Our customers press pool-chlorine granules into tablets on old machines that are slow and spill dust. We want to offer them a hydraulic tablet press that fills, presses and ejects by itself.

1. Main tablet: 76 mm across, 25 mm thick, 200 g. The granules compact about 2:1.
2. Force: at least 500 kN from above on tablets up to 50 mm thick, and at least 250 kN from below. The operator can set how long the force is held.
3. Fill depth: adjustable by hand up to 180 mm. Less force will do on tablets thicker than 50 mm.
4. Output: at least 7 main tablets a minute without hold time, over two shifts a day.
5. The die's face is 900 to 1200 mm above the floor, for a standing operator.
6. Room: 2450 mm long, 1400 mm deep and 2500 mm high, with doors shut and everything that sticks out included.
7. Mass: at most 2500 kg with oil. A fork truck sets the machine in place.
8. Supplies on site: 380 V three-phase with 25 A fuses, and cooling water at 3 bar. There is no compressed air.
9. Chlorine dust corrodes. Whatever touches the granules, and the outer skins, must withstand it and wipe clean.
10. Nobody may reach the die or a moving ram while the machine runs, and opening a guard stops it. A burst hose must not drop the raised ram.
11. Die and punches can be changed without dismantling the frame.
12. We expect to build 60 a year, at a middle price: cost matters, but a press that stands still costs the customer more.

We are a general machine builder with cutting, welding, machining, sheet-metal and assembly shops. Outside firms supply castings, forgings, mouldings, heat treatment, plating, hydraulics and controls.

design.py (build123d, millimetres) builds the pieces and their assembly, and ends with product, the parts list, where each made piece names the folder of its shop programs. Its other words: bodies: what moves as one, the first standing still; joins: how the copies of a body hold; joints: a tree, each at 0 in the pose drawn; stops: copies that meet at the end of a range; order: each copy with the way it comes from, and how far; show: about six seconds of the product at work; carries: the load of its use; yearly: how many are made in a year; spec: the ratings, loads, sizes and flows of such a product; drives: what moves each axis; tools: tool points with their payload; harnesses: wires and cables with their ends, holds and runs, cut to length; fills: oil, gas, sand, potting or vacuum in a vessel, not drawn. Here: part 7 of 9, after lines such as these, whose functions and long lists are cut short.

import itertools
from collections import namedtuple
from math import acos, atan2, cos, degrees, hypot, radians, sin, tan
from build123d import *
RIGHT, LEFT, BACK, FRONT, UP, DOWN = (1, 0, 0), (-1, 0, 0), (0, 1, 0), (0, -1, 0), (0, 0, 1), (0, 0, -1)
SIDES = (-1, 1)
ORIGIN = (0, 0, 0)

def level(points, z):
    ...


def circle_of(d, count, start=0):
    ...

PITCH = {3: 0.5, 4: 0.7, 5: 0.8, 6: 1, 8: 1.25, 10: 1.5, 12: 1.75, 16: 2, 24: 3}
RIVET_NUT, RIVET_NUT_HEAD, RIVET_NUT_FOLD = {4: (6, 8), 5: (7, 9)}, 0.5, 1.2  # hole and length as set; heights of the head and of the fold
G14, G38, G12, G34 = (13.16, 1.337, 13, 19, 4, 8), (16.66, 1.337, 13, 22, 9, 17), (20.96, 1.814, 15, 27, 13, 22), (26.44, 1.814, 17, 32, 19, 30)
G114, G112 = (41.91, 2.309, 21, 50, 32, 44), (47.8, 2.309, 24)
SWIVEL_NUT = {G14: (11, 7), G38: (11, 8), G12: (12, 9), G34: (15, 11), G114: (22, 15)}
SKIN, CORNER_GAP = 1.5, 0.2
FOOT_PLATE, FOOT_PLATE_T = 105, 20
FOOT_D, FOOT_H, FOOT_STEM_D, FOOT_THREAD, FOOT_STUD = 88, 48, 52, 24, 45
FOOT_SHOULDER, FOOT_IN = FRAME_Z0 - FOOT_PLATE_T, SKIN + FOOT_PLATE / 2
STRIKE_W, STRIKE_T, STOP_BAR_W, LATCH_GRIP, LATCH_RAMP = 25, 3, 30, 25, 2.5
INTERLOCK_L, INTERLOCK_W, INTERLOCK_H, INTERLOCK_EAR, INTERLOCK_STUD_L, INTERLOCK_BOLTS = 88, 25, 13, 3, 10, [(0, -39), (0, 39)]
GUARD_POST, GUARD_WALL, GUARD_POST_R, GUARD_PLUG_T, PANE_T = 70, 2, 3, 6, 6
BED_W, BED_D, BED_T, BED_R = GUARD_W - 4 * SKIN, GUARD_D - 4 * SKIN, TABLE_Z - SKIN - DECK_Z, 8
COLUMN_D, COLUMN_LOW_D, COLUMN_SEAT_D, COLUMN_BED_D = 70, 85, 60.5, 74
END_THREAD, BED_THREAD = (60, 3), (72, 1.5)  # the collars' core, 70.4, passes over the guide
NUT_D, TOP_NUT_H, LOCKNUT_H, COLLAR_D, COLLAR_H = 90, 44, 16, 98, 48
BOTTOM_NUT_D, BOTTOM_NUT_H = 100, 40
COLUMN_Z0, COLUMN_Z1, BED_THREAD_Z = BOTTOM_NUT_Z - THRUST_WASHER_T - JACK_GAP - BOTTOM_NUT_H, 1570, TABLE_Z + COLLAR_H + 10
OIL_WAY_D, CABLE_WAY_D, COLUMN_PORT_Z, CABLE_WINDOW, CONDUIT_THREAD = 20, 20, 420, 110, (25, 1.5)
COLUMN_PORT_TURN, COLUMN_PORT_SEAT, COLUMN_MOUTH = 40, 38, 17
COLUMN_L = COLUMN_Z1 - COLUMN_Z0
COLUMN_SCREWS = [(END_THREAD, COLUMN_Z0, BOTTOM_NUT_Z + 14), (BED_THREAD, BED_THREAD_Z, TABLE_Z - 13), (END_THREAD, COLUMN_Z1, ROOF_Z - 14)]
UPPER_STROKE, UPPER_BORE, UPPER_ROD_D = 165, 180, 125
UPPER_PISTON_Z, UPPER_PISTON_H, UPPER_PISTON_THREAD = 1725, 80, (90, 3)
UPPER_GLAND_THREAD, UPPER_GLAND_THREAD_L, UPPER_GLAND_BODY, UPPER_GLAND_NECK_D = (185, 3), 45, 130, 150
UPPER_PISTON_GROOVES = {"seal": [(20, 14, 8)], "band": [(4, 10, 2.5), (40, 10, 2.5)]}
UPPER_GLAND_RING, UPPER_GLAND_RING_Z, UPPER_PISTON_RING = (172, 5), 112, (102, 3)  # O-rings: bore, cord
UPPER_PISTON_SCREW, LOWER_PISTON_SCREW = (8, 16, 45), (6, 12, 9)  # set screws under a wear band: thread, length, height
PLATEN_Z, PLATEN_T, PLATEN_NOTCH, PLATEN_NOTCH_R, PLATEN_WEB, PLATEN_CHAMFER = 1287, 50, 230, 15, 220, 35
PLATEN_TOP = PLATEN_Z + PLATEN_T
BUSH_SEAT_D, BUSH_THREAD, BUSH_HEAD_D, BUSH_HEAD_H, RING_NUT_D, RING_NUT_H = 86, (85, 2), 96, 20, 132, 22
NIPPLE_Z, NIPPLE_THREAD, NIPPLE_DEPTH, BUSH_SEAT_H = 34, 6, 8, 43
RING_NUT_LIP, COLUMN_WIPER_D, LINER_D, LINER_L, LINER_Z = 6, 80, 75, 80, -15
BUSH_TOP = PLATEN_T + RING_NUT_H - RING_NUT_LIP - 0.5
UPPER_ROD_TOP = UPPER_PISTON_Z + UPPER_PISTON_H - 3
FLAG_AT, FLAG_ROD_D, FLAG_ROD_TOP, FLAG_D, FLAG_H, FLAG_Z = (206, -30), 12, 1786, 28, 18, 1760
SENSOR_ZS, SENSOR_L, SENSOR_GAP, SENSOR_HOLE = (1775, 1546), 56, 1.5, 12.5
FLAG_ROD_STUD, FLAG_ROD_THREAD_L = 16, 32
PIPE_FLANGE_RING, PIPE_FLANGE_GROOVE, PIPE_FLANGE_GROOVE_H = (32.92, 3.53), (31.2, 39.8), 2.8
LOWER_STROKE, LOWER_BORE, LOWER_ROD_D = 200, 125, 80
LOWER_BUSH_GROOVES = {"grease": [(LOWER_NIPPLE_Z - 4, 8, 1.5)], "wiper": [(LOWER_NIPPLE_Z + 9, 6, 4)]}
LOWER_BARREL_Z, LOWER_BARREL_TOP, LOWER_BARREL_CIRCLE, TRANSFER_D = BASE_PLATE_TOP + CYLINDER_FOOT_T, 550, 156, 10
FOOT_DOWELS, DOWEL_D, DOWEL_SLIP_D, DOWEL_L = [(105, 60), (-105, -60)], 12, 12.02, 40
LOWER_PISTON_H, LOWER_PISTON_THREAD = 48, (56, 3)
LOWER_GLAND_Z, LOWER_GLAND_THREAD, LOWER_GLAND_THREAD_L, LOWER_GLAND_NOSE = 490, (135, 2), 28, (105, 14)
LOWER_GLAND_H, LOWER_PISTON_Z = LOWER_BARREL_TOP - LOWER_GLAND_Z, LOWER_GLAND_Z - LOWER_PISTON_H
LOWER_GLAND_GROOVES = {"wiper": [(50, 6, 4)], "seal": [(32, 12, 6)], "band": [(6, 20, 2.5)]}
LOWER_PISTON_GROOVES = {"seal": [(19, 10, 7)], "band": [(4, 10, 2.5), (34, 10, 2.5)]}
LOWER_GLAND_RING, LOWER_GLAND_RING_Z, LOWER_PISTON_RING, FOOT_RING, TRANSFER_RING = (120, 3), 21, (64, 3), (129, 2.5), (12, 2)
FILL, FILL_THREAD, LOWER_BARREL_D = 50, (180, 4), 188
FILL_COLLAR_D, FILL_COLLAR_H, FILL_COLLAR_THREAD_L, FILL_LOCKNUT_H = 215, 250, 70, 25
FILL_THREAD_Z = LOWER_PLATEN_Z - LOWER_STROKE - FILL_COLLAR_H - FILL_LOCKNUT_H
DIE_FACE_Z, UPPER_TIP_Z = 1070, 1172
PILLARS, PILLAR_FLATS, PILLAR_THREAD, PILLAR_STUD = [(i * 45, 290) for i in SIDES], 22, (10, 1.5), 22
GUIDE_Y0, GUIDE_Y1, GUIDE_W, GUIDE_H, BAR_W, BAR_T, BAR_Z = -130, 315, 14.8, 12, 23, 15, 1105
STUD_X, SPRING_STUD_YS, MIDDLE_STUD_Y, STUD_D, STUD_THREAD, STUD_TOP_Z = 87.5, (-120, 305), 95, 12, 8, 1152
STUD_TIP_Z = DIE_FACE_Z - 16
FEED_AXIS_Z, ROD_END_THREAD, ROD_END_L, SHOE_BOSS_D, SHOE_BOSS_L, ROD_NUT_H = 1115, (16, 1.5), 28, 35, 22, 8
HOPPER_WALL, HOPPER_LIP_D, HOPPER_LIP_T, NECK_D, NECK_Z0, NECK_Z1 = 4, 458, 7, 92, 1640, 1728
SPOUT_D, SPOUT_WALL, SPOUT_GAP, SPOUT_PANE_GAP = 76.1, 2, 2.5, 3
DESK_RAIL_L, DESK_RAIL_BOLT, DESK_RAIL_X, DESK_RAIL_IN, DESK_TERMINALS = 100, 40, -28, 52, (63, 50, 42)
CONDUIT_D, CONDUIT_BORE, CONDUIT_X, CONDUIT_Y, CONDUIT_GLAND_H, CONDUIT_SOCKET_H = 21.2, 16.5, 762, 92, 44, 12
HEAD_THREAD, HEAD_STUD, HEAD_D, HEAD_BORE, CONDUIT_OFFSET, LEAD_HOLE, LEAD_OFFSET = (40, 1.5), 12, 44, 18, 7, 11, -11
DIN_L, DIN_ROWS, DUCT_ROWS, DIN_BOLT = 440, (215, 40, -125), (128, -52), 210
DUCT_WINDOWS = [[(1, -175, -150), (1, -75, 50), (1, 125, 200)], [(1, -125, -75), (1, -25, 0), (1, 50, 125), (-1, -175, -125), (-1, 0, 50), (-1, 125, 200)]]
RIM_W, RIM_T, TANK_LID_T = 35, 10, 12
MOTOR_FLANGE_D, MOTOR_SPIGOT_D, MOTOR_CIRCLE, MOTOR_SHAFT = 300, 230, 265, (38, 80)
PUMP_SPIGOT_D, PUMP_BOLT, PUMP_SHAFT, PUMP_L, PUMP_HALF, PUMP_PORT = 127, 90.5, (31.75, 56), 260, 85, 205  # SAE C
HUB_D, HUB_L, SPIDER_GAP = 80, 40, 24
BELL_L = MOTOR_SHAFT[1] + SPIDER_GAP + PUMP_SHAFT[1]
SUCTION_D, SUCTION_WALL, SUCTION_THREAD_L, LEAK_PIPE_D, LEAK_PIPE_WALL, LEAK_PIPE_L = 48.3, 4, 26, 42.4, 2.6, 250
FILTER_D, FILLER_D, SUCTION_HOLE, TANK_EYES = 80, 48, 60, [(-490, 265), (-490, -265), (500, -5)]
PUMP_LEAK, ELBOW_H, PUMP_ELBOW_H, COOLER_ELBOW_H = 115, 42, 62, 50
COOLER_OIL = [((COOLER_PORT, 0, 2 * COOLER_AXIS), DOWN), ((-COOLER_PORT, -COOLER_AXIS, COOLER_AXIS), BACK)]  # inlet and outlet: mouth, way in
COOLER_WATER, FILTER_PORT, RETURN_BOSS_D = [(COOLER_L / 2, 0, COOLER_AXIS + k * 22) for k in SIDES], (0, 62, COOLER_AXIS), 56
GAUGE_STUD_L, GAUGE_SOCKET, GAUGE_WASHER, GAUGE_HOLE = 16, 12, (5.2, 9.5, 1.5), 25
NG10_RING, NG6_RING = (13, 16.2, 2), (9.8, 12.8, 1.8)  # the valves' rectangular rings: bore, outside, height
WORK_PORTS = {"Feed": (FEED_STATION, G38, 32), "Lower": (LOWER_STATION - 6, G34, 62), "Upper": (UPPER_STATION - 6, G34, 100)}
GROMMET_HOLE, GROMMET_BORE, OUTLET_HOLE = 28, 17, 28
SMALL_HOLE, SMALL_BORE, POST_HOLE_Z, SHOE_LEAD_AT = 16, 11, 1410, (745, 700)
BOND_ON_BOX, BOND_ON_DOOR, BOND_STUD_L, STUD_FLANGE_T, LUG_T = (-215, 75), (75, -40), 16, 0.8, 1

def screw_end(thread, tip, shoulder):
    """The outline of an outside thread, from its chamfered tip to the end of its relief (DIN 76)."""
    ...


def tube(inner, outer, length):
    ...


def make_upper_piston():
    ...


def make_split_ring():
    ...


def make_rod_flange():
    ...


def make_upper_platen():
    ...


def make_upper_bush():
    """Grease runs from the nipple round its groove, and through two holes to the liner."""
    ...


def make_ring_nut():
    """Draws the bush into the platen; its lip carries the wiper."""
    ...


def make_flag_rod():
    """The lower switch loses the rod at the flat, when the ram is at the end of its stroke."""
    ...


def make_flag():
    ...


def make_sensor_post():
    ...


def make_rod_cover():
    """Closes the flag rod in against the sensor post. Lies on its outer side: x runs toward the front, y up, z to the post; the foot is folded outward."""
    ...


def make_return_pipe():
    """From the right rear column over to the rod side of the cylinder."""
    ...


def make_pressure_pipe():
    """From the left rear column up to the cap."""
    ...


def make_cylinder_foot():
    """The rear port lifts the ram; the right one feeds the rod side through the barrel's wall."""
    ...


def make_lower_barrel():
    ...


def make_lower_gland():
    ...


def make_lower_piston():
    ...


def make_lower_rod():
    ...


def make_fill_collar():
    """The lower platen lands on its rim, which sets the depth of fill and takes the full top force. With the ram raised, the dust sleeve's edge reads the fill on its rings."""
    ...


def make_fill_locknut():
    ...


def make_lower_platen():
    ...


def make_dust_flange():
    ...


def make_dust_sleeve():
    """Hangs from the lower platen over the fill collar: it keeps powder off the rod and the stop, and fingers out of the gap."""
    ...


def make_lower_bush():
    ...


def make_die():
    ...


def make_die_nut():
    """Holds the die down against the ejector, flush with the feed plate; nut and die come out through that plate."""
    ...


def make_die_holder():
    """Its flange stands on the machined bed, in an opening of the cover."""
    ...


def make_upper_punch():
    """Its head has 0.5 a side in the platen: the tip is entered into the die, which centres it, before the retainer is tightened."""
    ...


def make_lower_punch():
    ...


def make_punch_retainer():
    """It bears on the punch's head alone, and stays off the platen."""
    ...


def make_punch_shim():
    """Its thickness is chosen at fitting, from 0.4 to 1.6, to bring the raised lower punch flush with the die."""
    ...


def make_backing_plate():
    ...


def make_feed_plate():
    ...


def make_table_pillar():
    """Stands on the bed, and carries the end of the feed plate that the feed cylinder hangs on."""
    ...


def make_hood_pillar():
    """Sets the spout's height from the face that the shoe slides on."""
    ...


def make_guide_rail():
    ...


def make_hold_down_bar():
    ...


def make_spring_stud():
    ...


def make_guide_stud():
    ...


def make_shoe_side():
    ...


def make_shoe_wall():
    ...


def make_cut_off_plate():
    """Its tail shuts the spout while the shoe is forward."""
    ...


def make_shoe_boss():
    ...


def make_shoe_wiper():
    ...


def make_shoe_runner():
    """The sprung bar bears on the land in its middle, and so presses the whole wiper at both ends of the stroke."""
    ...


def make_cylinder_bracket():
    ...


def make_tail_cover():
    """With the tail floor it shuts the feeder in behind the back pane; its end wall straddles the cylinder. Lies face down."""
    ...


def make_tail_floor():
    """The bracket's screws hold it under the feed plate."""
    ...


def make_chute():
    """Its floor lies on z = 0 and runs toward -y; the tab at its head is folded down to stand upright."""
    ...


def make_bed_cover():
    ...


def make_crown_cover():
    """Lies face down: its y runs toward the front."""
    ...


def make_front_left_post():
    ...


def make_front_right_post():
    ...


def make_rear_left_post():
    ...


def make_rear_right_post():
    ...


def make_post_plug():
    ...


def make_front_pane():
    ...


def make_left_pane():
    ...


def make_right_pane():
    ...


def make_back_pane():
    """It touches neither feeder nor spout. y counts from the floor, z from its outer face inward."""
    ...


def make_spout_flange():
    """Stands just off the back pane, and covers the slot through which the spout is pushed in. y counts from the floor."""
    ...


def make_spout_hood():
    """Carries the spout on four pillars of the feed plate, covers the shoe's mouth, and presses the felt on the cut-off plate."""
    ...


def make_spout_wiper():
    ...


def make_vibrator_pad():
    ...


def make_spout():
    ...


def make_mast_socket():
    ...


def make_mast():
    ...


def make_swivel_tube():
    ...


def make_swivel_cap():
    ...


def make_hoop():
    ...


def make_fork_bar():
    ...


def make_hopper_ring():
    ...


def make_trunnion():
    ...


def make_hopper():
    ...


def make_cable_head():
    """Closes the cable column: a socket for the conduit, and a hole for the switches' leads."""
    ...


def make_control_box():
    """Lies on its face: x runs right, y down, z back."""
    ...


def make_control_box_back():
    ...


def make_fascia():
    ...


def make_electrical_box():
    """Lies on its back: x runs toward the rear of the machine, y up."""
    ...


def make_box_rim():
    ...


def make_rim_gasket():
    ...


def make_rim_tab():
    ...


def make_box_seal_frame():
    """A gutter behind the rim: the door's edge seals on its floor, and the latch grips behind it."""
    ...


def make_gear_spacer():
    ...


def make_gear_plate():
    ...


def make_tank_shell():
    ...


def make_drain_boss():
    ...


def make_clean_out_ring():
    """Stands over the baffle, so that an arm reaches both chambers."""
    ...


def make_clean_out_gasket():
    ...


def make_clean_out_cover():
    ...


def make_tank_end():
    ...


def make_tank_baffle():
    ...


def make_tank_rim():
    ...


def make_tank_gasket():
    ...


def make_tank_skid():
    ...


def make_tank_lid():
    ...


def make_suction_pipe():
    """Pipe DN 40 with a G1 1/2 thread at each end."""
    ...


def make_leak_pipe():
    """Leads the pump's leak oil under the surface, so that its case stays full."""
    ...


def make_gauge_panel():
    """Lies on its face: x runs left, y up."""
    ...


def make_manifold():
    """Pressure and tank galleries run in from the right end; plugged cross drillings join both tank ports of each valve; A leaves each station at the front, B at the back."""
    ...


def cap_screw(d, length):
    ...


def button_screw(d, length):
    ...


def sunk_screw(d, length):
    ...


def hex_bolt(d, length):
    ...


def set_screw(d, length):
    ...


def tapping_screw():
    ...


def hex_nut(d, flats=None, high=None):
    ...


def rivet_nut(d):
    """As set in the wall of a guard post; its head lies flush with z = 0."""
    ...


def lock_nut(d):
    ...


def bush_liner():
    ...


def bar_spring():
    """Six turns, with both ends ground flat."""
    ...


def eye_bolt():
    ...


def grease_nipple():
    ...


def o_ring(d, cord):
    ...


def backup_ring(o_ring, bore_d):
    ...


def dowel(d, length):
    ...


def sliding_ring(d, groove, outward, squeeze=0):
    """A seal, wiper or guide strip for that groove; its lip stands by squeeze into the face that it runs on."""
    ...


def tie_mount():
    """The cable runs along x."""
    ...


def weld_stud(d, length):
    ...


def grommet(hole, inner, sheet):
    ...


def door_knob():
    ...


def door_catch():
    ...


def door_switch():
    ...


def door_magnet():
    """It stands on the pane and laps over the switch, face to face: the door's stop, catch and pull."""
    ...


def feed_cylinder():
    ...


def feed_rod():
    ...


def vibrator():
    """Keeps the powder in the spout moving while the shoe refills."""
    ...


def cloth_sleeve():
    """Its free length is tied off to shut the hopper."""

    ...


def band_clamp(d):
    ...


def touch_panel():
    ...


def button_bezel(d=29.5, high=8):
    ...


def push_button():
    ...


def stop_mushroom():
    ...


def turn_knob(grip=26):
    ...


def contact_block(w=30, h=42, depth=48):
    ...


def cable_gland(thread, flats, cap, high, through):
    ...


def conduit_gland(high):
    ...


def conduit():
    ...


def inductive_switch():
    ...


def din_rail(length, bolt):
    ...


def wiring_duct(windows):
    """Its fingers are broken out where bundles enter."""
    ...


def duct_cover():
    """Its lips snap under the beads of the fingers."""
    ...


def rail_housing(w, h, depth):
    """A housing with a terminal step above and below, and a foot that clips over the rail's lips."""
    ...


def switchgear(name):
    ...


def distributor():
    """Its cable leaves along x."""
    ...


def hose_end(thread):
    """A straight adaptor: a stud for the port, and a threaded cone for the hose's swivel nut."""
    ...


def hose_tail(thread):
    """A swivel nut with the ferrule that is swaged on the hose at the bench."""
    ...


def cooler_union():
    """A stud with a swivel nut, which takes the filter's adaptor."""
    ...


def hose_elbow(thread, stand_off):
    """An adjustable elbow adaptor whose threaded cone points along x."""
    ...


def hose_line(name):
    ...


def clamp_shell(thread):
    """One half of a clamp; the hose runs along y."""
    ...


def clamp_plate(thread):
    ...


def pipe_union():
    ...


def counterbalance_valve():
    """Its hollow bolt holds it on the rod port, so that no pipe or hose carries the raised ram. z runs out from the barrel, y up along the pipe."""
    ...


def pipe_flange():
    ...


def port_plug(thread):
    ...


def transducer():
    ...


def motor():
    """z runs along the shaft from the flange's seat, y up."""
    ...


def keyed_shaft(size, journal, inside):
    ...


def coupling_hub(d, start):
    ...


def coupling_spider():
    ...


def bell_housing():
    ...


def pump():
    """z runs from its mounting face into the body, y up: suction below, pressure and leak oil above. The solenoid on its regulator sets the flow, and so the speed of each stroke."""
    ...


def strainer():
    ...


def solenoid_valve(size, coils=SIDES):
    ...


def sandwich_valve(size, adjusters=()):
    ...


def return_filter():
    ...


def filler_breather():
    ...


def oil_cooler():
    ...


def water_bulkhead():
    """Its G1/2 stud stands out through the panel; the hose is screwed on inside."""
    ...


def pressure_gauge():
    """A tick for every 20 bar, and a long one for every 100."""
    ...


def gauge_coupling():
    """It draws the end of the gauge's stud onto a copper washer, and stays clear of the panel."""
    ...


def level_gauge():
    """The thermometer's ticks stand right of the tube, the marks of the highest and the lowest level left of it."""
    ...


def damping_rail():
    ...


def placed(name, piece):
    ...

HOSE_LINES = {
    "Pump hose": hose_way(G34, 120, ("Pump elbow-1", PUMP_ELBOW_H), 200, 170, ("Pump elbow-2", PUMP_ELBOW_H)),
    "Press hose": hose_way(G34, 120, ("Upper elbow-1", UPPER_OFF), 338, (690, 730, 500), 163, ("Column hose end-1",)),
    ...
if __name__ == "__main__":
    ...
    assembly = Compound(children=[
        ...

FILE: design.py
        *placed("Upper piston", make_upper_piston()),  # Upper piston
        *placed("Upper piston ring", o_ring(*UPPER_PISTON_RING)),  # Upper piston ring
        *placed("Upper piston screw", set_screw(*UPPER_PISTON_SCREW[:2])),  # Upper piston screw
        *placed("Upper piston seal", sliding_ring(UPPER_BORE, UPPER_PISTON_GROOVES["seal"][0], -1, 1)),  # Upper piston seal
        *placed("Upper piston band", sliding_ring(UPPER_BORE, UPPER_PISTON_GROOVES["band"][0], -1)),  # Upper piston band
        *placed("Split ring", make_split_ring()),  # Split ring
        *placed("Rod flange", make_rod_flange()),  # Rod flange
        *placed("Rod flange screw", cap_screw(16, 55)),  # Rod flange screw
        *placed("Upper platen", make_upper_platen()),  # Upper platen
        *placed("Upper bush", make_upper_bush()),  # Upper bush
        *placed("Bush liner", bush_liner()),  # Bush liner
        *placed("Ring nut", make_ring_nut()),  # Ring nut
        *placed("Column wiper", sliding_ring(COLUMN_D, (0, 5, (COLUMN_WIPER_D - COLUMN_D) / 2), 1, 0.6)),  # Column wiper
        *placed("Platen nipple", grease_nipple()),  # Platen nipple
        *placed("Backing plate", make_backing_plate()),  # Backing plate
        *placed("Upper punch", make_upper_punch()),  # Upper punch
        *placed("Punch retainer", make_punch_retainer()),  # Punch retainer
        *placed("Upper retainer screw", cap_screw(8, 30)),  # Upper retainer screw
        *placed("Flag rod", make_flag_rod()),  # Flag rod
        *placed("Flag rod nut", hex_nut(FLAG_ROD_D)),  # Flag rod nut
        *placed("Flag", make_flag()),  # Flag
        *placed("Flag screw", set_screw(5, 8)),  # Flag screw
        *placed("Rod cover", make_rod_cover()),  # Rod cover
        *placed("Rod cover screw", button_screw(5, 12)),  # Rod cover screw
        *placed("Sensor post", make_sensor_post()),  # Sensor post
        *placed("Sensor post screw", cap_screw(5, 16)),  # Sensor post screw
        *placed("Position switch", inductive_switch()),  # Position switch
        *placed("Switch nut", hex_nut(12, 17, 4)),  # Switch nut
        *placed("Pipe union", pipe_union()),  # Pipe union
        *placed("Counterbalance valve", counterbalance_valve()),  # Counterbalance valve
        *placed("Return pipe", make_return_pipe()),  # Return pipe
        *placed("Pressure pipe", make_pressure_pipe()),  # Pressure pipe
        *placed("Pipe flange", pipe_flange()),  # Pipe flange
        *placed("Pipe flange ring", o_ring(*PIPE_FLANGE_RING)),  # Pipe flange ring
        *placed("Pipe flange screw", cap_screw(10, 40)),  # Pipe flange screw
        *placed("Cylinder foot", make_cylinder_foot()),  # Cylinder foot
        *placed("Foot screw", cap_screw(16, 65)),  # Foot screw
        *placed("Foot dowel", dowel(DOWEL_D, DOWEL_L)),  # Foot dowel
        *placed("Foot ring", o_ring(*FOOT_RING)),  # Foot ring
        *placed("Transfer ring", o_ring(*TRANSFER_RING)),  # Transfer ring
        *placed("Lower barrel", make_lower_barrel()),  # Lower barrel
        *placed("Lower barrel screw", cap_screw(12, 50)),  # Lower barrel screw
        *placed("Lower gland", make_lower_gland()),  # Lower gland
        *placed("Lower gland ring", o_ring(*LOWER_GLAND_RING)),  # Lower gland ring
        *placed("Lower backup ring", backup_ring(LOWER_GLAND_RING, LOWER_BORE)),  # Lower backup ring
        *placed("Lower wiper", sliding_ring(LOWER_ROD_D, LOWER_GLAND_GROOVES["wiper"][0], 1, 0.5)),  # Lower wiper
        *placed("Lower rod seal", sliding_ring(LOWER_ROD_D, LOWER_GLAND_GROOVES["seal"][0], 1, 0.8)),  # Lower rod seal
        *placed("Lower rod band", sliding_ring(LOWER_ROD_D, LOWER_GLAND_GROOVES["band"][0], 1)),  # Lower rod band
        *placed("Lower rod", make_lower_rod()),  # Lower rod
        *placed("Lower piston", make_lower_piston()),  # Lower piston
        *placed("Lower piston ring", o_ring(*LOWER_PISTON_RING)),  # Lower piston ring
        *placed("Lower piston screw", set_screw(*LOWER_PISTON_SCREW[:2])),  # Lower piston screw
        *placed("Lower piston seal", sliding_ring(LOWER_BORE, LOWER_PISTON_GROOVES["seal"][0], -1, 0.9)),  # Lower piston seal
        *placed("Lower piston band", sliding_ring(LOWER_BORE, LOWER_PISTON_GROOVES["band"][0], -1)),  # Lower piston band
        *placed("Fill collar", make_fill_collar()),  # Fill collar
        *placed("Fill locknut", make_fill_locknut()),  # Fill locknut
        *placed("Lower platen", make_lower_platen()),  # Lower platen
        *placed("Dust flange", make_dust_flange()),  # Dust flange
        *placed("Dust sleeve", make_dust_sleeve()),  # Dust sleeve
        *placed("Dust flange screw", cap_screw(6, 16)),  # Dust flange screw
        *placed("Lower bush", make_lower_bush()),  # Lower bush
        *placed("Bush wiper", sliding_ring(COLUMN_LOW_D, LOWER_BUSH_GROOVES["wiper"][0], 1, 0.5)),  # Bush wiper
        *placed("Bush nipple", grease_nipple()),  # Bush nipple
        *placed("Lower rod screw", cap_screw(12, 65)),  # Lower rod screw
        *placed("Punch shim", make_punch_shim()),  # Punch shim
        *placed("Lower punch", make_lower_punch()),  # Lower punch
        *placed("Lower retainer screw", cap_screw(8, 30)),  # Lower retainer screw
        *placed("Die holder", make_die_holder()),  # Die holder
        *placed("Holder screw", cap_screw(12, 45)),  # Holder screw
        *placed("Die", make_die()),  # Die
        *placed("Die nut", make_die_nut()),  # Die nut
        *placed("Table pillar", make_table_pillar()),  # Table pillar
        *placed("Feed plate", make_feed_plate()),  # Feed plate
        *placed("Feed plate screw", sunk_screw(10, 40)),  # Feed plate screw
        *placed("Guide rail", make_guide_rail()),  # Guide rail
        *placed("Hold down bar", make_hold_down_bar()),  # Hold down bar
        *placed("Spring stud", make_spring_stud()),  # Spring stud
        *placed("Guide stud", make_guide_stud()),  # Guide stud
        *placed("Bar spring", bar_spring()),  # Bar spring
        *placed("Spring nut", lock_nut(8)),  # Spring nut
        *placed("Shoe side", make_shoe_side()),  # Shoe side
        *placed("Shoe wall", make_shoe_wall()),  # Shoe wall
        *placed("Cut off plate", make_cut_off_plate()),  # Cut off plate
        *placed("Shoe boss", make_shoe_boss()),  # Shoe boss
        *placed("Shoe wiper", make_shoe_wiper()),  # Shoe wiper
        *placed("Wiper screw", sunk_screw(4, 12)),  # Wiper screw
        *placed("Shoe runner", make_shoe_runner()),  # Shoe runner
        *placed("Runner screw", sunk_screw(5, 16)),  # Runner screw
        *placed("Cylinder bracket", make_cylinder_bracket()),  # Cylinder bracket
        *placed("Bracket screw", cap_screw(8, 35)),  # Bracket screw
        *placed("Feed cylinder", feed_cylinder()),  # Feed cylinder
        *placed("Feed rod", feed_rod()),  # Feed rod
        *placed("Feed cylinder screw", cap_screw(10, 30)),  # Feed cylinder screw
        *placed("Rod locknut", hex_nut(ROD_END_THREAD[0], 24, ROD_NUT_H)),  # Rod locknut
        *placed("Tail floor", make_tail_floor()),  # Tail floor
        *placed("Tail cover", make_tail_cover()),  # Tail cover
        *placed("Tail cover screw", button_screw(5, 10)),  # Tail cover screw
        *placed("Chute", make_chute()),  # Chute
        *placed("Chute screw", button_screw(5, 10)),  # Chute screw
        *placed("Bed cover", make_bed_cover()),  # Bed cover
        *placed("Front left post", make_front_left_post()),  # Front left post
        *placed("Front right post", make_front_right_post()),  # Front right post
        *placed("Rear left post", make_rear_left_post()),  # Rear left post
        *placed("Rear right post", make_rear_right_post()),  # Rear right post
        *placed("Post plug", make_post_plug()),  # Post plug
        *placed("Small rivet nut", rivet_nut(4)),  # Small rivet nut
        *placed("Large rivet nut", rivet_nut(5)),  # Large rivet nut
        *placed("Post grommet", grommet(SMALL_HOLE, SMALL_BORE, GUARD_WALL)),  # Post grommet
        *placed("Crown cover", make_crown_cover()),  # Crown cover
        *placed("Crown cover screw", button_screw(5, 10)),  # Crown cover screw
        *placed("Front pane", make_front_pane()),  # Front pane
        *placed("Left pane", make_left_pane()),  # Left pane
        *placed("Right pane", make_right_pane()),  # Right pane
        *placed("Back pane", make_back_pane()),  # Back pane
        *placed("Back pane screw", button_screw(5, 20)),  # Back pane screw
        *placed("Door knob", door_knob()),  # Door knob
        *placed("Knob screw", button_screw(4, 12)),  # Knob screw
        *placed("Door catch", door_catch()),  # Door catch
        *placed("Catch screw", cap_screw(4, 25)),  # Catch screw
        *placed("Door switch", door_switch()),  # Door switch

        *placed("Door switch screw", button_screw(4, 20)),  # Door switch screw
        *placed("Door magnet", door_magnet()),  # Door magnet
        *placed("Magnet screw", button_screw(4, 20)),  # Magnet screw
        *placed("Magnet nut", hex_nut(4)),  # Magnet nut
        *placed("Spout", make_spout()),  # Spout
        *placed("Spout flange", make_spout_flange()),  # Spout flange
        *placed("Spout hood", make_spout_hood()),  # Spout hood
        *placed("Spout wiper", make_spout_wiper()),  # Spout wiper
        *placed("Hood pillar", make_hood_pillar()),  # Hood pillar
        *placed("Hood screw", sunk_screw(8, 20)),  # Hood screw
        *placed("Vibrator pad", make_vibrator_pad()),  # Vibrator pad
        *placed("Vibrator", vibrator()),  # Vibrator
        *placed("Vibrator screw", cap_screw(5, 12)),  # Vibrator screw
        *placed("Mast socket", make_mast_socket()),  # Mast socket
        *placed("Socket screw", cap_screw(8, 60)),  # Socket screw
        *placed("Mast", make_mast()),  # Mast
        *placed("Mast screw", set_screw(8, 10)),  # Mast screw
        *placed("Swivel tube", make_swivel_tube()),  # Swivel tube
        *placed("Swivel cap", make_swivel_cap()),  # Swivel cap
        *placed("Swivel nut", hex_nut(6)),  # Swivel nut
        *placed("Swivel screw", set_screw(6, 10)),  # Swivel screw
        *placed("Hoop", make_hoop()),  # Hoop
        *placed("Fork bar", make_fork_bar()),  # Fork bar
        *placed("Hopper ring", make_hopper_ring()),  # Hopper ring
        *placed("Trunnion", make_trunnion()),  # Trunnion
        *placed("Hopper", make_hopper()),  # Hopper
        *placed("Cloth sleeve", cloth_sleeve()),  # Cloth sleeve
        *placed("Neck clamp", band_clamp(NECK_D)),  # Neck clamp
        *placed("Spout clamp", band_clamp(SPOUT_D)),  # Spout clamp
        *placed("Control box", make_control_box()),  # Control box
        *placed("Control box screw", button_screw(5, 12)),  # Control box screw
        *placed("Control box grommet", grommet(SMALL_HOLE, SMALL_BORE, GUARD_WALL + SKIN)),  # Control box grommet
        *placed("Control box back", make_control_box_back()),  # Control box back
        *placed("Back screw", tapping_screw()),  # Back screw
        *placed("Desk rail", din_rail(DESK_RAIL_L, DESK_RAIL_BOLT)),  # Desk rail
        *placed("Desk rail screw", button_screw(4, 8)),  # Desk rail screw
        *placed("Desk rail nut", hex_nut(4)),  # Desk rail nut
        *placed("Desk terminals", rail_housing(*DESK_TERMINALS)),  # Desk terminals
        *placed("Fascia", make_fascia()),  # Fascia
        *placed("Fascia screw", button_screw(5, 12)),  # Fascia screw
        *placed("Fascia nut", hex_nut(5)),  # Fascia nut
        *placed("Touch panel", touch_panel()),  # Touch panel
        *placed("Start bezel", button_bezel()),  # Start bezel
        *placed("Start button", push_button()),  # Start button
        *placed("Selector bezel", button_bezel()),  # Selector bezel
        *placed("Selector knob", turn_knob()),  # Selector knob
        *placed("Stop bezel", button_bezel()),  # Stop bezel
        *placed("Stop mushroom", stop_mushroom()),  # Stop mushroom
        *placed("Contact block", contact_block()),  # Contact block
        *placed("Box conduit gland", conduit_gland(CONDUIT_GLAND_H)),  # Box conduit gland
        *placed("Conduit locknut", hex_nut(CONDUIT_THREAD[0], 32, 6)),  # Conduit locknut
        *placed("Cable head", make_cable_head()),  # Cable head
        *placed("Conduit", conduit()),  # Conduit
        *placed("Electrical box", make_electrical_box()),  # Electrical box
        *placed("Box rim", make_box_rim()),  # Box rim
        *placed("Box seal frame", make_box_seal_frame()),  # Box seal frame
        *placed("Rim tab", make_rim_tab()),  # Rim tab
        *placed("Rim gasket", make_rim_gasket()),  # Rim gasket
        *placed("Rim screw", button_screw(6, 10)),  # Rim screw
        *placed("Gear spacer", make_gear_spacer()),  # Gear spacer
        *placed("Box screw", cap_screw(8, 20)),  # Box screw
        *placed("Box grommet", grommet(OUTLET_HOLE, 21, 2 * SKIN)),  # Box grommet
        *placed("Mains gland", cable_gland(32, 48, 43, 40, 18)),  # Mains gland
        *placed("Mains locknut", hex_nut(32, 41, 7)),  # Mains locknut
        *placed("Earth stud", hex_bolt(6, 25)),  # Earth stud
        *placed("Earth nut", hex_nut(6)),  # Earth nut
        *placed("Bond stud", weld_stud(6, BOND_STUD_L)),  # Bond stud
        *placed("Bond nut", hex_nut(6)),  # Bond nut
        *placed("Isolator bezel", button_bezel(64)),  # Isolator bezel
        *placed("Isolator knob", turn_knob(54)),  # Isolator knob
        *placed("Isolator", contact_block(56, 70, 60)),  # Isolator
        *placed("Gear plate", make_gear_plate()),  # Gear plate
        *placed("Gear plate screw", button_screw(6, 10)),  # Gear plate screw
        *placed("Mounting rail", din_rail(DIN_L, DIN_BOLT)),  # Mounting rail
        *placed("Upper duct", wiring_duct(DUCT_WINDOWS[0])),  # Upper duct
        *placed("Lower duct", wiring_duct(DUCT_WINDOWS[1])),  # Lower duct
        *placed("Duct cover", duct_cover()),  # Duct cover
        *placed("Rail screw", button_screw(4, 6)),  # Rail screw
        *placed("Motor breaker", switchgear("Motor breaker")),  # Motor breaker
        *placed("Control breaker", switchgear("Control breaker")),  # Control breaker
        *placed("Contactor", switchgear("Contactor")),  # Contactor
        *placed("Overload relay", switchgear("Overload relay")),  # Overload relay
        *placed("Power supply", switchgear("Power supply")),  # Power supply
        *placed("Controller", switchgear("Controller")),  # Controller
        *placed("Safety relay", switchgear("Safety relay")),  # Safety relay
        *placed("Relay bank", switchgear("Relay bank")),  # Relay bank
        *placed("Power terminals", switchgear("Power terminals")),  # Power terminals
        *placed("Control terminals", switchgear("Control terminals")),  # Control terminals
        *placed("Tank skid", make_tank_skid()),  # Tank skid
        *placed("Tank shell", make_tank_shell()),  # Tank shell
        *placed("Drain boss", make_drain_boss()),  # Drain boss
        *placed("Clean out ring", make_clean_out_ring()),  # Clean out ring
        *placed("Clean out gasket", make_clean_out_gasket()),  # Clean out gasket
        *placed("Clean out cover", make_clean_out_cover()),  # Clean out cover
        *placed("Clean out screw", hex_bolt(8, 20)),  # Clean out screw
        *placed("Tank end", make_tank_end()),  # Tank end
        *placed("Tank baffle", make_tank_baffle()),  # Tank baffle
        *placed("Tank rim", make_tank_rim()),  # Tank rim
        *placed("Tank gasket", make_tank_gasket()),  # Tank gasket
        *placed("Tank lid", make_tank_lid()),  # Tank lid
        *placed("Leak pipe", make_leak_pipe()),  # Leak pipe
        *placed("Tank lid screw", cap_screw(8, 25)),  # Tank lid screw
        *placed("Tank eye", eye_bolt()),  # Tank eye
        *placed("Skid screw", cap_screw(10, 20)),  # Skid screw
        *placed("Level gauge", level_gauge()),  # Level gauge
        *placed("Level gauge bolt", hex_bolt(10, 25)),  # Level gauge bolt
        *placed("Drain plug", port_plug(G12)),  # Drain plug
        *placed("Damping rail", damping_rail()),  # Damping rail
        *placed("Damping rail screw", cap_screw(10, 20)),  # Damping rail screw
        *placed("Motor", motor()),  # Motor
        *placed("Motor shaft", keyed_shaft(MOTOR_SHAFT, 40, 300)),  # Motor shaft
        *placed("Motor foot bolt", hex_bolt(10, 30)),  # Motor foot bolt
        *placed("Motor hub", coupling_hub(MOTOR_SHAFT[0], 30)),  # Motor hub
        *placed("Pump hub", coupling_hub(PUMP_SHAFT[0], 90)),  # Pump hub
        *placed("Hub screw", set_screw(8, 16)),  # Hub screw
        *placed("Coupling spider", coupling_spider()),  # Coupling spider
        *placed("Bell housing", bell_housing()),  # Bell housing
        *placed("Bell housing bolt", hex_bolt(12, 30)),  # Bell housing bolt
        *placed("Pump", pump()),  # Pump
        *placed("Pump shaft", keyed_shaft(PUMP_SHAFT, 35, 150)),  # Pump shaft
        *placed("Pump screw", cap_screw(16, 40)),  # Pump screw
        *placed("Suction pipe", make_suction_pipe()),  # Suction pipe
        *placed("Suction grommet", grommet(SUCTION_HOLE, SUCTION_D - 1.3, TANK_LID_T)),  # Suction grommet
        *placed("Strainer", strainer()),  # Strainer
        *placed("Return filter", return_filter()),  # Return filter
        *placed("Filter screw", cap_screw(8, 20)),  # Filter screw
        *placed("Filler breather", filler_breather()),  # Filler breather
        *placed("Filler screw", cap_screw(5, 12)),  # Filler screw
        *placed("Oil cooler", oil_cooler()),  # Oil cooler
        *placed("Cooler screw", cap_screw(8, 16)),  # Cooler screw
        *placed("Manifold", make_manifold()),  # Manifold
        *placed("Manifold screw", cap_screw(10, 130)),  # Manifold screw
        *placed("Manifold plug", port_plug(G14)),  # Manifold plug
        *placed("Pressure transducer", transducer()),  # Pressure transducer
        *placed("Relief valve", sandwich_valve(10, (-1,))),  # Relief valve
        *placed("Unloading valve", solenoid_valve(10, (1,))),  # Unloading valve
        *placed("Lift relief valve", sandwich_valve(10, (1,))),  # Lift relief valve
        *placed("Pilot check valve", sandwich_valve(10)),  # Pilot check valve
        *placed("Port relief valve", sandwich_valve(10, SIDES)),  # Port relief valve
        *placed("Ram valve", solenoid_valve(10)),  # Ram valve
        *placed("Reducing valve", sandwich_valve(6, (-1,))),  # Reducing valve
        *placed("Throttle valve", sandwich_valve(6, SIDES)),  # Throttle valve
        *placed("Feed valve", solenoid_valve(6)),  # Feed valve
        *placed("Large port ring", tube(*NG10_RING)),  # Large port ring
        *placed("Small port ring", tube(*NG6_RING)),  # Small port ring
        *placed("Short stack screw", cap_screw(6, 90)),  # Short stack screw
        *placed("Long stack screw", cap_screw(6, 140)),  # Long stack screw
        *placed("Feed stack screw", cap_screw(5, 130)),  # Feed stack screw
        *placed("Gauge panel", make_gauge_panel()),  # Gauge panel
        *placed("Gauge panel screw", cap_screw(8, 16)),  # Gauge panel screw
        *placed("Pressure gauge", pressure_gauge()),  # Pressure gauge
        *placed("Gauge screw", cap_screw(3, 6)),  # Gauge screw
        *placed("Gauge washer", tube(*GAUGE_WASHER)),  # Gauge washer
        *placed("Distributor", distributor()),  # Distributor
        *placed("Distributor screw", cap_screw(4, 25)),  # Distributor screw
        *placed("Gauge coupling", gauge_coupling()),  # Gauge coupling
        *placed("Gauge hose end", hose_end(G14)),  # Gauge hose end
        *placed("Upper elbow", hose_elbow(*WORK_PORTS["Upper"][1:])),  # Upper elbow
        *placed("Lower elbow", hose_elbow(*WORK_PORTS["Lower"][1:])),  # Lower elbow
        *placed("Feed elbow", hose_elbow(*WORK_PORTS["Feed"][1:])),  # Feed elbow
        *placed("Pump elbow", hose_elbow(G34, PUMP_ELBOW_H)),  # Pump elbow
        *placed("Leak elbow", hose_elbow(G12, ELBOW_H)),  # Leak elbow
        *placed("Cooler elbow", hose_elbow(G114, COOLER_ELBOW_H)),  # Cooler elbow
        *placed("Cooler union", cooler_union()),  # Cooler union
        *placed("Return hose end", hose_end(G114)),  # Return hose end
        *placed("Column hose end", hose_end(G34)),  # Column hose end
        *placed("Foot hose end", hose_end(G34)),  # Foot hose end
        *placed("Tank hose end", hose_end(G12)),  # Tank hose end
        *placed("Feed hose end", hose_end(G38)),  # Feed hose end
        *placed("Hose grommet", grommet(GROMMET_HOLE, GROMMET_BORE, SKIN)),  # Hose grommet
        *placed("Lead grommet", grommet(SMALL_HOLE, 7, SKIN)),  # Lead grommet
        *placed("Tie mount", tie_mount()),  # Tie mount
        *placed("Water bulkhead", water_bulkhead()),  # Water bulkhead
        *placed("Bulkhead nut", hex_nut(G12[0], 27, 7)),  # Bulkhead nut
        *placed("Pump hose", hose_line("Pump hose")),  # Pump hose
        *placed("Press hose", hose_line("Press hose")),  # Press hose
        *placed("Lift hose", hose_line("Lift hose")),  # Lift hose
        *placed("Eject hose", hose_line("Eject hose")),  # Eject hose
        *placed("Lowering hose", hose_line("Lowering hose")),  # Lowering hose
        *placed("Return hose", hose_line("Return hose")),  # Return hose
        *placed("Leak hose", hose_line("Leak hose")),  # Leak hose
        *placed("Water hose", hose_line("Water hose")),  # Water hose
        *placed("Gauge hose tail", hose_tail(G14)),  # Gauge hose tail
        *placed("Feed hose tail", hose_tail(G38)),  # Feed hose tail
        *placed("Small hose tail", hose_tail(G12)),  # Small hose tail
        *placed("Large hose tail", hose_tail(G34)),  # Large hose tail
        *placed("Return hose tail", hose_tail(G114)),  # Return hose tail
        *placed("Large clamp plate", clamp_plate(G34)),  # Large clamp plate
        *placed("Large clamp shell", clamp_shell(G34)),  # Large clamp shell
        *placed("Large clamp screw", cap_screw(6, 30)),  # Large clamp screw
    ])


# ---- The product

S235, S355, C45, CRMO, IRON = "mild steel S235", "structural steel S355", "steel C45", "alloy steel 42CrMo4", "ductile iron GJS-600"
SS304, SS316, TOOL_STEEL, BRONZE, PU = "stainless steel 304", "stainless steel 316", "stainless steel 440C", "bronze CuSn12", "rubber PU"
BRUSHED, POLISHED, CHROME, NICKEL, ZINC, BLACKENED = "stainless steel", "polished stainless steel", "chrome", "nickel", "zinc steel", "blackened steel"
BLUE, YELLOW, FRAME_PAINT, TANK_PAINT, NON_STICK = "#4a7fd6 paint", "#f2b50f paint", "dark grey paint", "#2b2624 paint", "#26272a paint"
BLACK, DARK, RED, GREEN, YELLOW_TRIM, SEAL = "black plastic", "dark grey plastic", "#e0202a plastic", "#1f9a50 plastic", "#e8c468 plastic", "blue rubber"
WEAR_BAND, VALVE, FOAM = ("PTFE", "brown plastic"), ("cast iron", "dark grey paint"), ("foam", "black rubber")
HINGE, LATCH = "stainless butt hinge 75 x 50", "flush quarter-turn cabinet latch 88 x 24 with detent"
EYE, NIPPLE = "lifting eye bolt M12", "grease nipple M6"
FEEDER = "hydraulic cylinder ISO 6020-2, 40/22 x 250, head flange, rod end M16x1.5"
MOTOR_UNIT, PUMP_UNIT = "induction motor IEC 132M B35, 380 V 7.5 kW, 1450 rpm", "axial piston pump 63 cc, 315 bar, power-limited, with proportional flow solenoid 24 V 15 W, SAE C"
START, SELECTOR, STOP = "push button 22, green, spring return", "selector switch 22, two positions with detent", "emergency stop button 22, mushroom 40, latching"
ISOLATOR_HANDLE = "lockable main switch handle, red on yellow, with detent"
HIGH, LOW = "black 280 bar hydraulic rubber", "black 20 bar rubber"


def made(material, finish, **more):
    return {"material": material, "finish": finish, **more}


def bought(name, material, finish, grams=None, **more):
    return {"bought": name, "material": material, "finish": finish, **({"grams": grams} if grams else {}), **more}


def standard(name, finish=None):
    return {"bought": name, **({"finish": finish} if finish else {})}


def nitrile_ring(size):
    return {"bought": "ORING {}x{}".format(*size), "material": "rubber NBR"}


def cone_thread(thread, stand_off=0):
    """The thread for the swivel nut, on a straight adaptor or on an elbow with that stand-off."""
    start, grip = SWIVEL_NUT[thread]
    ends = [[along, 0, stand_off] if stand_off else [0, 0, along] for along in (start, start + grip)]
    return [{"male": True, "d": thread[0], "pitch": thread[1], "from": ends[0], "to": ends[1]}]


def fitting(name, thread, stand_off=0):
    return bought(name, S235, ZINC, threads=stud(thread) + cone_thread(thread, stand_off))


def swivel_end(size, thread):
    return bought(f"swaged hose end with swivel nut {size}", S235, ZINC, threads=nut_thread(thread, SWIVEL_NUT[thread][1]))


def cut_hose(name, kind):
    thread, radius, corners, _ = HOSE_LINES[name]
    return bought(f"{kind} hose {thread[5]}x{thread[4]}, {FilletPolyline(*corners, radius=radius).length:.0f} long", "rubber NBR", "black rubber")


def rail_device(name, grams):
    return bought(name, "PA6", "light grey plastic", grams)


def male(d, z0, z1, pitch=None):
    return [{"male": True, "d": d, "pitch": pitch or PITCH[d], "from": [0, 0, z0], "to": [0, 0, z1]}]


def female(d, starts, way, depth, pitch=None):
    return [{"male": False, "d": d, "pitch": pitch or PITCH[d], "from": list(start), "to": list(Vector(start) + Vector(way) * depth)} for start in starts]


def blind_nut(d):
    length = RIVET_NUT[d][1]
    return bought(f"blind rivet nut M{d}, small countersunk head", SS304, BRUSHED, set=True, threads=female(d, [(0, 0, -length)], UP, length - GUARD_WALL - RIVET_NUT_FOLD))


def nut_thread(thread, height):
    return female(thread[0], [ORIGIN], UP, height, thread[1])


def ports(thread, starts, way):
    return female(thread[0], starts, way, thread[2], thread[1])


def stud(thread):
    return male(thread[0], 0, 3 - thread[2], thread[1])


COLUMN_THREADS = [male(d, tip - COLUMN_Z0, screw_end((d, pitch), tip, end)[2][1] - COLUMN_Z0, pitch)[0] for (d, pitch), tip, end in COLUMN_SCREWS]
LOWER_BARREL_THREADS = (male(FILL_THREAD[0], FILL_THREAD_Z - LOWER_BARREL_Z, LOWER_BARREL_TOP - LOWER_BARREL_Z, FILL_THREAD[1])
                        + female(LOWER_GLAND_THREAD[0], [(0, 0, LOWER_BARREL_TOP - LOWER_BARREL_Z)], DOWN, LOWER_GLAND_THREAD_L, LOWER_GLAND_THREAD[1]))
STUD_FOOT = male(STUD_THREAD, 3 - GUIDE_H, STUD_TIP_Z - DIE_FACE_Z - GUIDE_H)
BEZEL_THREAD = male(22, 1, 20, 1)
BELL_THREADS = female(12, level(circle_of(MOTOR_CIRCLE, 4, 45), 0), UP, 20) + female(16, [(i * PUMP_BOLT, 0, BELL_L) for i in SIDES], DOWN, 24)
PUMP_THREADS = ports(G112, [(0, -PUMP_HALF, PUMP_PORT)], BACK) + ports(G34, [(0, PUMP_HALF, PUMP_PORT)], FRONT) + ports(G12, [(0, PUMP_HALF, PUMP_LEAK)], FRONT)
COOLER_THREADS = [ports(G114, [mouth], way)[0] for mouth, way in COOLER_OIL] + ports(G12, COOLER_WATER, LEFT)


def hub_thread(shaft):
    return female(8, [(0, HUB_D / 2, HUB_L / 2)], FRONT, (HUB_D - shaft[0]) / 2 - 3.3)


PIECES = {
    # Base frame and skins
    "Foot plate": made(S235, FRAME_PAINT, threads=female(FOOT_THREAD, [ORIGIN], UP, FOOT_PLATE_T)),
    "Frame post": made(S235, FRAME_PAINT),
    "Left hinge post": made(S235, FRAME_PAINT),
    "Right hinge post": made(S235, FRAME_PAINT),
    "Short rail": made(S235, FRAME_PAINT),
    "Long rail": made(S235, FRAME_PAINT),
    "Cross rail": made(S235, FRAME_PAINT),
    "Tank bearer": made(S235, FRAME_PAINT),
    "Fork pad": made(S235, FRAME_PAINT),
    "Bed bearer": made(S235, FRAME_PAINT),
    "Box bar": made(S235, FRAME_PAINT),
    "Long cable rod": made(S235, FRAME_PAINT),
    "Cross cable rod": made(S235, FRAME_PAINT),
    "Upright cable rod": made(S235, FRAME_PAINT),
    "Switch tab": made(S235, FRAME_PAINT),
    "Interlock tab": made(S235, FRAME_PAINT),
    "Partition": made(S235, FRAME_PAINT),
    "Partition grommet": bought("cable grommet for hole 28, sheet 2", "rubber NBR", "black rubber"),
    "Floor sheet": made(S235, FRAME_PAINT),
    "Hose bar": made(S235, FRAME_PAINT),
    "Door strike": made(S235, FRAME_PAINT),
    "Short stop bar": made(S235, FRAME_PAINT),
    "Long stop bar": made(S235, FRAME_PAINT),
    "Panel tab": made(S235, FRAME_PAINT),
    "Foot": made(S235, "#7d2620 paint", threads=male(FOOT_THREAD, FOOT_SHOULDER + 5, FOOT_SHOULDER + FOOT_STUD)),
    "Corner skin": made(SS304, BRUSHED),
    "Left hinge skin": made(SS304, BRUSHED),
    "Right hinge skin": made(SS304, BRUSHED),
    "Middle skin": made(SS304, BRUSHED),
    "Long sill": made(SS304, BRUSHED),
    "End sill": made(SS304, BRUSHED),
    "End sheet": made(SS304, BRUSHED),
    "Deck": made(SS304, BRUSHED),
    "Lid peg": made(SS304, BRUSHED),
    "Lid": made(SS304, BRUSHED),
    "End panel": made(SS304, BRUSHED),
    "Rear panel": made(SS304, BRUSHED),
    "Panel screw": standard("ISO7380 M6x12", BRUSHED),
    # Doors
    "Narrow door": made(SS304, BRUSHED),
    "Wide door": made(SS304, BRUSHED),
    "Box door": made(SS304, BRUSHED),
    "Long stiffener": made(SS304, BRUSHED),
    "Short stiffener": made(SS304, BRUSHED),
    "Narrow door seal": bought("self-adhesive EPDM foam tape 9 x 4, 2380 off the roll", *FOAM),
    "Wide door seal": bought("self-adhesive EPDM foam tape 9 x 4, 3740 off the roll", *FOAM),
    "Box door seal": bought("self-adhesive EPDM foam tape 9 x 7, 2310 off the roll", *FOAM),
    "Gauge trim": made("acrylic", YELLOW_TRIM),
    "Level trim": made("acrylic", YELLOW_TRIM),
    "Hinge leaf": bought(HINGE, SS304, BRUSHED),
    "Hinge flap": bought(HINGE, SS304, BRUSHED),
    "Leaf screw": standard("ISO7380 M4x10", BRUSHED),
    "Flap screw": standard("ISO7380 M4x12", BRUSHED),
    "Flap nut": standard("ISO4032 M4", BRUSHED),
    "Rim nut": standard("ISO4032 M4", BRUSHED),
    "Latch body": bought(LATCH, "zinc", "chrome", 110),
    "Latch spindle": bought(LATCH, "zinc", "chrome", threads=female(5, [(0, 0, LATCH_GRIP + 2.8)], DOWN, 10)),
    "Latch tongue": bought("cam for quarter-turn latch, 50 long, square 8", S235, ZINC),
    "Tongue screw": standard("ISO7380 M5x8"),
    "Interlock switch": bought("coded magnetic safety switch 88 x 25, 24 V, with lead", "PA6", DARK, 60),
    "Interlock screw": standard("ISO7380 M4x10", BRUSHED),
    "Interlock stud": bought("weld stud ISO 13918 PT M4x10", SS304, BRUSHED, threads=male(4, STUD_FLANGE_T, INTERLOCK_STUD_L)),
    "Interlock magnet": bought("coded magnet 88 x 25 for safety switch", "PA6", DARK, 45),
    "Interlock nut": standard("ISO4032 M4", BRUSHED),
    # Press frame
    "Base plate": made(S355, BLUE),
    "Plain column": made(C45, CHROME, threads=COLUMN_THREADS),
    "Cable column": made(C45, CHROME, threads=COLUMN_THREADS + female(HEAD_THREAD[0], [(0, 0, COLUMN_L)], DOWN, COLUMN_MOUTH - 3, HEAD_THREAD[1])),
    "Oil column": made(C45, CHROME, threads=COLUMN_THREADS),
    "Bottom nut": made(C45, BLUE, threads=nut_thread(END_THREAD, BOTTOM_NUT_H)),
    "Thrust washer": made(C45, BLACKENED),
    "Jack screw": standard("ISO4026 M12x40"),
    "Bed": made(S355, BLUE, threads=female(PILLAR_THREAD[0], level(PILLARS, BED_T), DOWN, PILLAR_STUD + 2)),
    "Bed screw": standard("ISO4762 M12x60"),
    "Bed collar": made(C45, CHROME, threads=nut_thread(BED_THREAD, COLLAR_H)),
    "Crown": made(S355, "grey paint"),
    "Top washer": made(C45, BLACKENED),
    "Top nut": made(C45, BLUE, threads=nut_thread(END_THREAD, TOP_NUT_H)),
    "Top jack screw": standard("ISO4026 M8x20"),
    "Top locknut": made(C45, CHROME, threads=nut_thread(END_THREAD, LOCKNUT_H)),
    "Crown eye": bought(EYE, SS304, BRUSHED, threads=male(12, 0, -20)),
    # Upper cylinder, platen and punch
    "Upper barrel": made(CRMO, BLUE, threads=nut_thread(UPPER_GLAND_THREAD, UPPER_GLAND_THREAD_L)),
    "Barrel flange": made(S355, BLUE),
    "Barrel screw": standard("ISO4762 M10x45"),
    "Upper gland": made(IRON, BLUE, threads=male(UPPER_GLAND_THREAD[0], 0, UPPER_GLAND_THREAD_L, UPPER_GLAND_THREAD[1])),
    "Upper gland ring": nitrile_ring(UPPER_GLAND_RING),
    "Upper backup ring": bought("slit back-up ring 172 x 180 x 1.5", "PTFE", "white plastic", flexible=True),
    "Upper wiper": bought("rod wiper 125 x 135 x 7.5", PU, SEAL),
    "Upper rod seal": bought("rod seal 125 x 140 x 14.5, 400 bar", PU, SEAL),
    "Upper rod band": bought("bronze-filled guide tape 25 x 2.5, 397 off the roll", *WEAR_BAND),
    "Upper rod": made(C45, CHROME, threads=male(UPPER_PISTON_THREAD[0], UPPER_PISTON_Z - PLATEN_TOP, UPPER_ROD_TOP - PLATEN_TOP, UPPER_PISTON_THREAD[1])),
    "Upper piston": made(IRON, "cast iron", threads=nut_thread(UPPER_PISTON_THREAD, UPPER_PISTON_H)),
    "Upper piston ring": nitrile_ring(UPPER_PISTON_RING),
    "Upper piston screw": standard("ISO4026 M8x16"),
    "Upper piston seal": bought("double-acting piston seal 180 x 164 x 13.5, 400 bar", PU, SEAL),
    "Upper piston band": bought("bronze-filled guide tape 10 x 2.5, 554 off the roll", *WEAR_BAND),
    "Split ring": made(C45, BLACKENED),
    "Rod flange": made(C45, BLUE),
    "Rod flange screw": standard("ISO4762 M16x55"),
    "Upper platen": made(S355, NICKEL, threads=female(FLAG_ROD_D, level([FLAG_AT], PLATEN_T), DOWN, FLAG_ROD_STUD + 4)),
    "Upper bush": made(C45, NICKEL, threads=male(BUSH_THREAD[0], BUSH_SEAT_H + 5, BUSH_TOP, BUSH_THREAD[1])),
    "Bush liner": bought("wrapped bronze bush 70 x 75 x 80 with grease pockets, bore H9 as fitted", "phosphor bronze", "bronze"),
    "Ring nut": made(C45, BLUE, threads=nut_thread(BUSH_THREAD, RING_NUT_H - RING_NUT_LIP)),
    "Column wiper": bought("rod wiper 70 x 80 x 4.5", PU, SEAL),
    "Platen nipple": bought(NIPPLE, S235, ZINC, threads=male(6, 0, -5.5)),
    "Backing plate": made(TOOL_STEEL, "steel"),
    "Upper punch": made(TOOL_STEEL, POLISHED),
    "Punch retainer": made(C45, NICKEL),
    "Upper retainer screw": standard("ISO4762 M8x30"),
    "Flag rod": made(C45, BLACKENED, threads=male(FLAG_ROD_D, -FLAG_ROD_STUD, FLAG_ROD_THREAD_L - FLAG_ROD_STUD)),
    "Flag rod nut": standard("ISO4032 M12"),
    "Flag": made(C45, BLACKENED),
    "Flag screw": standard("ISO4026 M5x8"),
    "Rod cover": made(SS304, BRUSHED),
    "Rod cover screw": standard("ISO7380 M5x12", BRUSHED),
    "Sensor post": made(S235, BLUE),
    "Sensor post screw": standard("ISO4762 M5x16"),
    "Position switch": bought("inductive proximity switch M12x1, 24 V PNP, 4 mm, with lead", "brass C360", NICKEL, 30, threads=male(12, 0, SENSOR_L - 8, 1)),
    "Switch nut": bought("sensor nut M12x1", "brass C360", NICKEL, threads=nut_thread((12, 1), 4)),
    "Pipe union": bought("straight stud coupling ISO 8434-1, tube 30S, G3/4, 400 bar", S235, BLACKENED, threads=stud(G34)),
    "Counterbalance valve": bought("banjo counterbalance valve G1/2 with free-flow check, tube end 30S, 90 l/min, 350 bar, set to 10 bar", C45, ZINC, 1400, threads=male(G12[0], 0, 1 - G12[2], G12[1])),
    "Return pipe": made(S355, YELLOW),
    "Pressure pipe": made(S355, YELLOW),
    "Pipe flange": bought("SAE 1 socket-weld flange for tube 30, code 61, 315 bar", S355, YELLOW),
    "Pipe flange ring": nitrile_ring(PIPE_FLANGE_RING),
    "Pipe flange screw": standard("ISO4762 M10x40"),
    # Lower cylinder, fill stop, platen and punch
    "Cylinder foot": made(S355, BLUE),
    "Foot screw": standard("ISO4762 M16x65"),
    "Foot dowel": standard("ISO2338 12x40"),
    "Foot ring": nitrile_ring(FOOT_RING),
    "Transfer ring": nitrile_ring(TRANSFER_RING),
    "Lower barrel": made(C45, BLACKENED, threads=LOWER_BARREL_THREADS),
    "Lower barrel screw": standard("ISO4762 M12x50"),
    "Lower gland": made(IRON, "cast iron", threads=male(LOWER_GLAND_THREAD[0], LOWER_GLAND_H - LOWER_GLAND_THREAD_L, LOWER_GLAND_H, LOWER_GLAND_THREAD[1])),
    "Lower gland ring": nitrile_ring(LOWER_GLAND_RING),
    "Lower backup ring": bought("slit back-up ring 120 x 125 x 1.5", "PTFE", "white plastic", flexible=True),
    "Lower wiper": bought("rod wiper 80 x 88 x 5.5", PU, SEAL),
    "Lower rod seal": bought("rod seal 80 x 92 x 11.5, 400 bar", PU, SEAL),
    "Lower rod band": bought("bronze-filled guide tape 20 x 2.5, 256 off the roll", *WEAR_BAND),
    "Lower rod": made(C45, CHROME, threads=male(LOWER_PISTON_THREAD[0], 3 - LOWER_PISTON_H, 0, LOWER_PISTON_THREAD[1])),
    "Lower piston": made(IRON, "cast iron", threads=nut_thread(LOWER_PISTON_THREAD, LOWER_PISTON_H)),
    "Lower piston ring": nitrile_ring(LOWER_PISTON_RING),
    "Lower piston screw": standard("ISO4026 M6x12"),
    "Lower piston seal": bought("double-acting piston seal 125 x 111 x 9.5, 400 bar", PU, SEAL),
    "Lower piston band": bought("bronze-filled guide tape 10 x 2.5, 382 off the roll", *WEAR_BAND),
    "Fill collar": made(C45, BLACKENED, threads=nut_thread(FILL_THREAD, FILL_COLLAR_THREAD_L)),
    "Fill locknut": made(C45, BLACKENED, threads=nut_thread(FILL_THREAD, FILL_LOCKNUT_H)),
    "Lower platen": made(S355, BLUE),
    "Dust flange": made(SS304, BRUSHED),
    "Dust sleeve": made(SS304, BRUSHED),
    "Dust flange screw": standard("ISO4762 M6x16", BRUSHED),
    "Lower bush": made(BRONZE, "bronze"),
    "Bush wiper": bought("rod wiper 85 x 93 x 5.5", PU, SEAL),
    "Bush nipple": bought(NIPPLE, S235, ZINC, threads=male(6, 0, -5.5)),
    "Lower rod screw": standard("ISO4762 M12x65"),
    "Punch shim": made(SS304, BRUSHED),
    "Lower punch": made(TOOL_STEEL, POLISHED),
    "Lower retainer screw": standard("ISO4762 M8x30"),
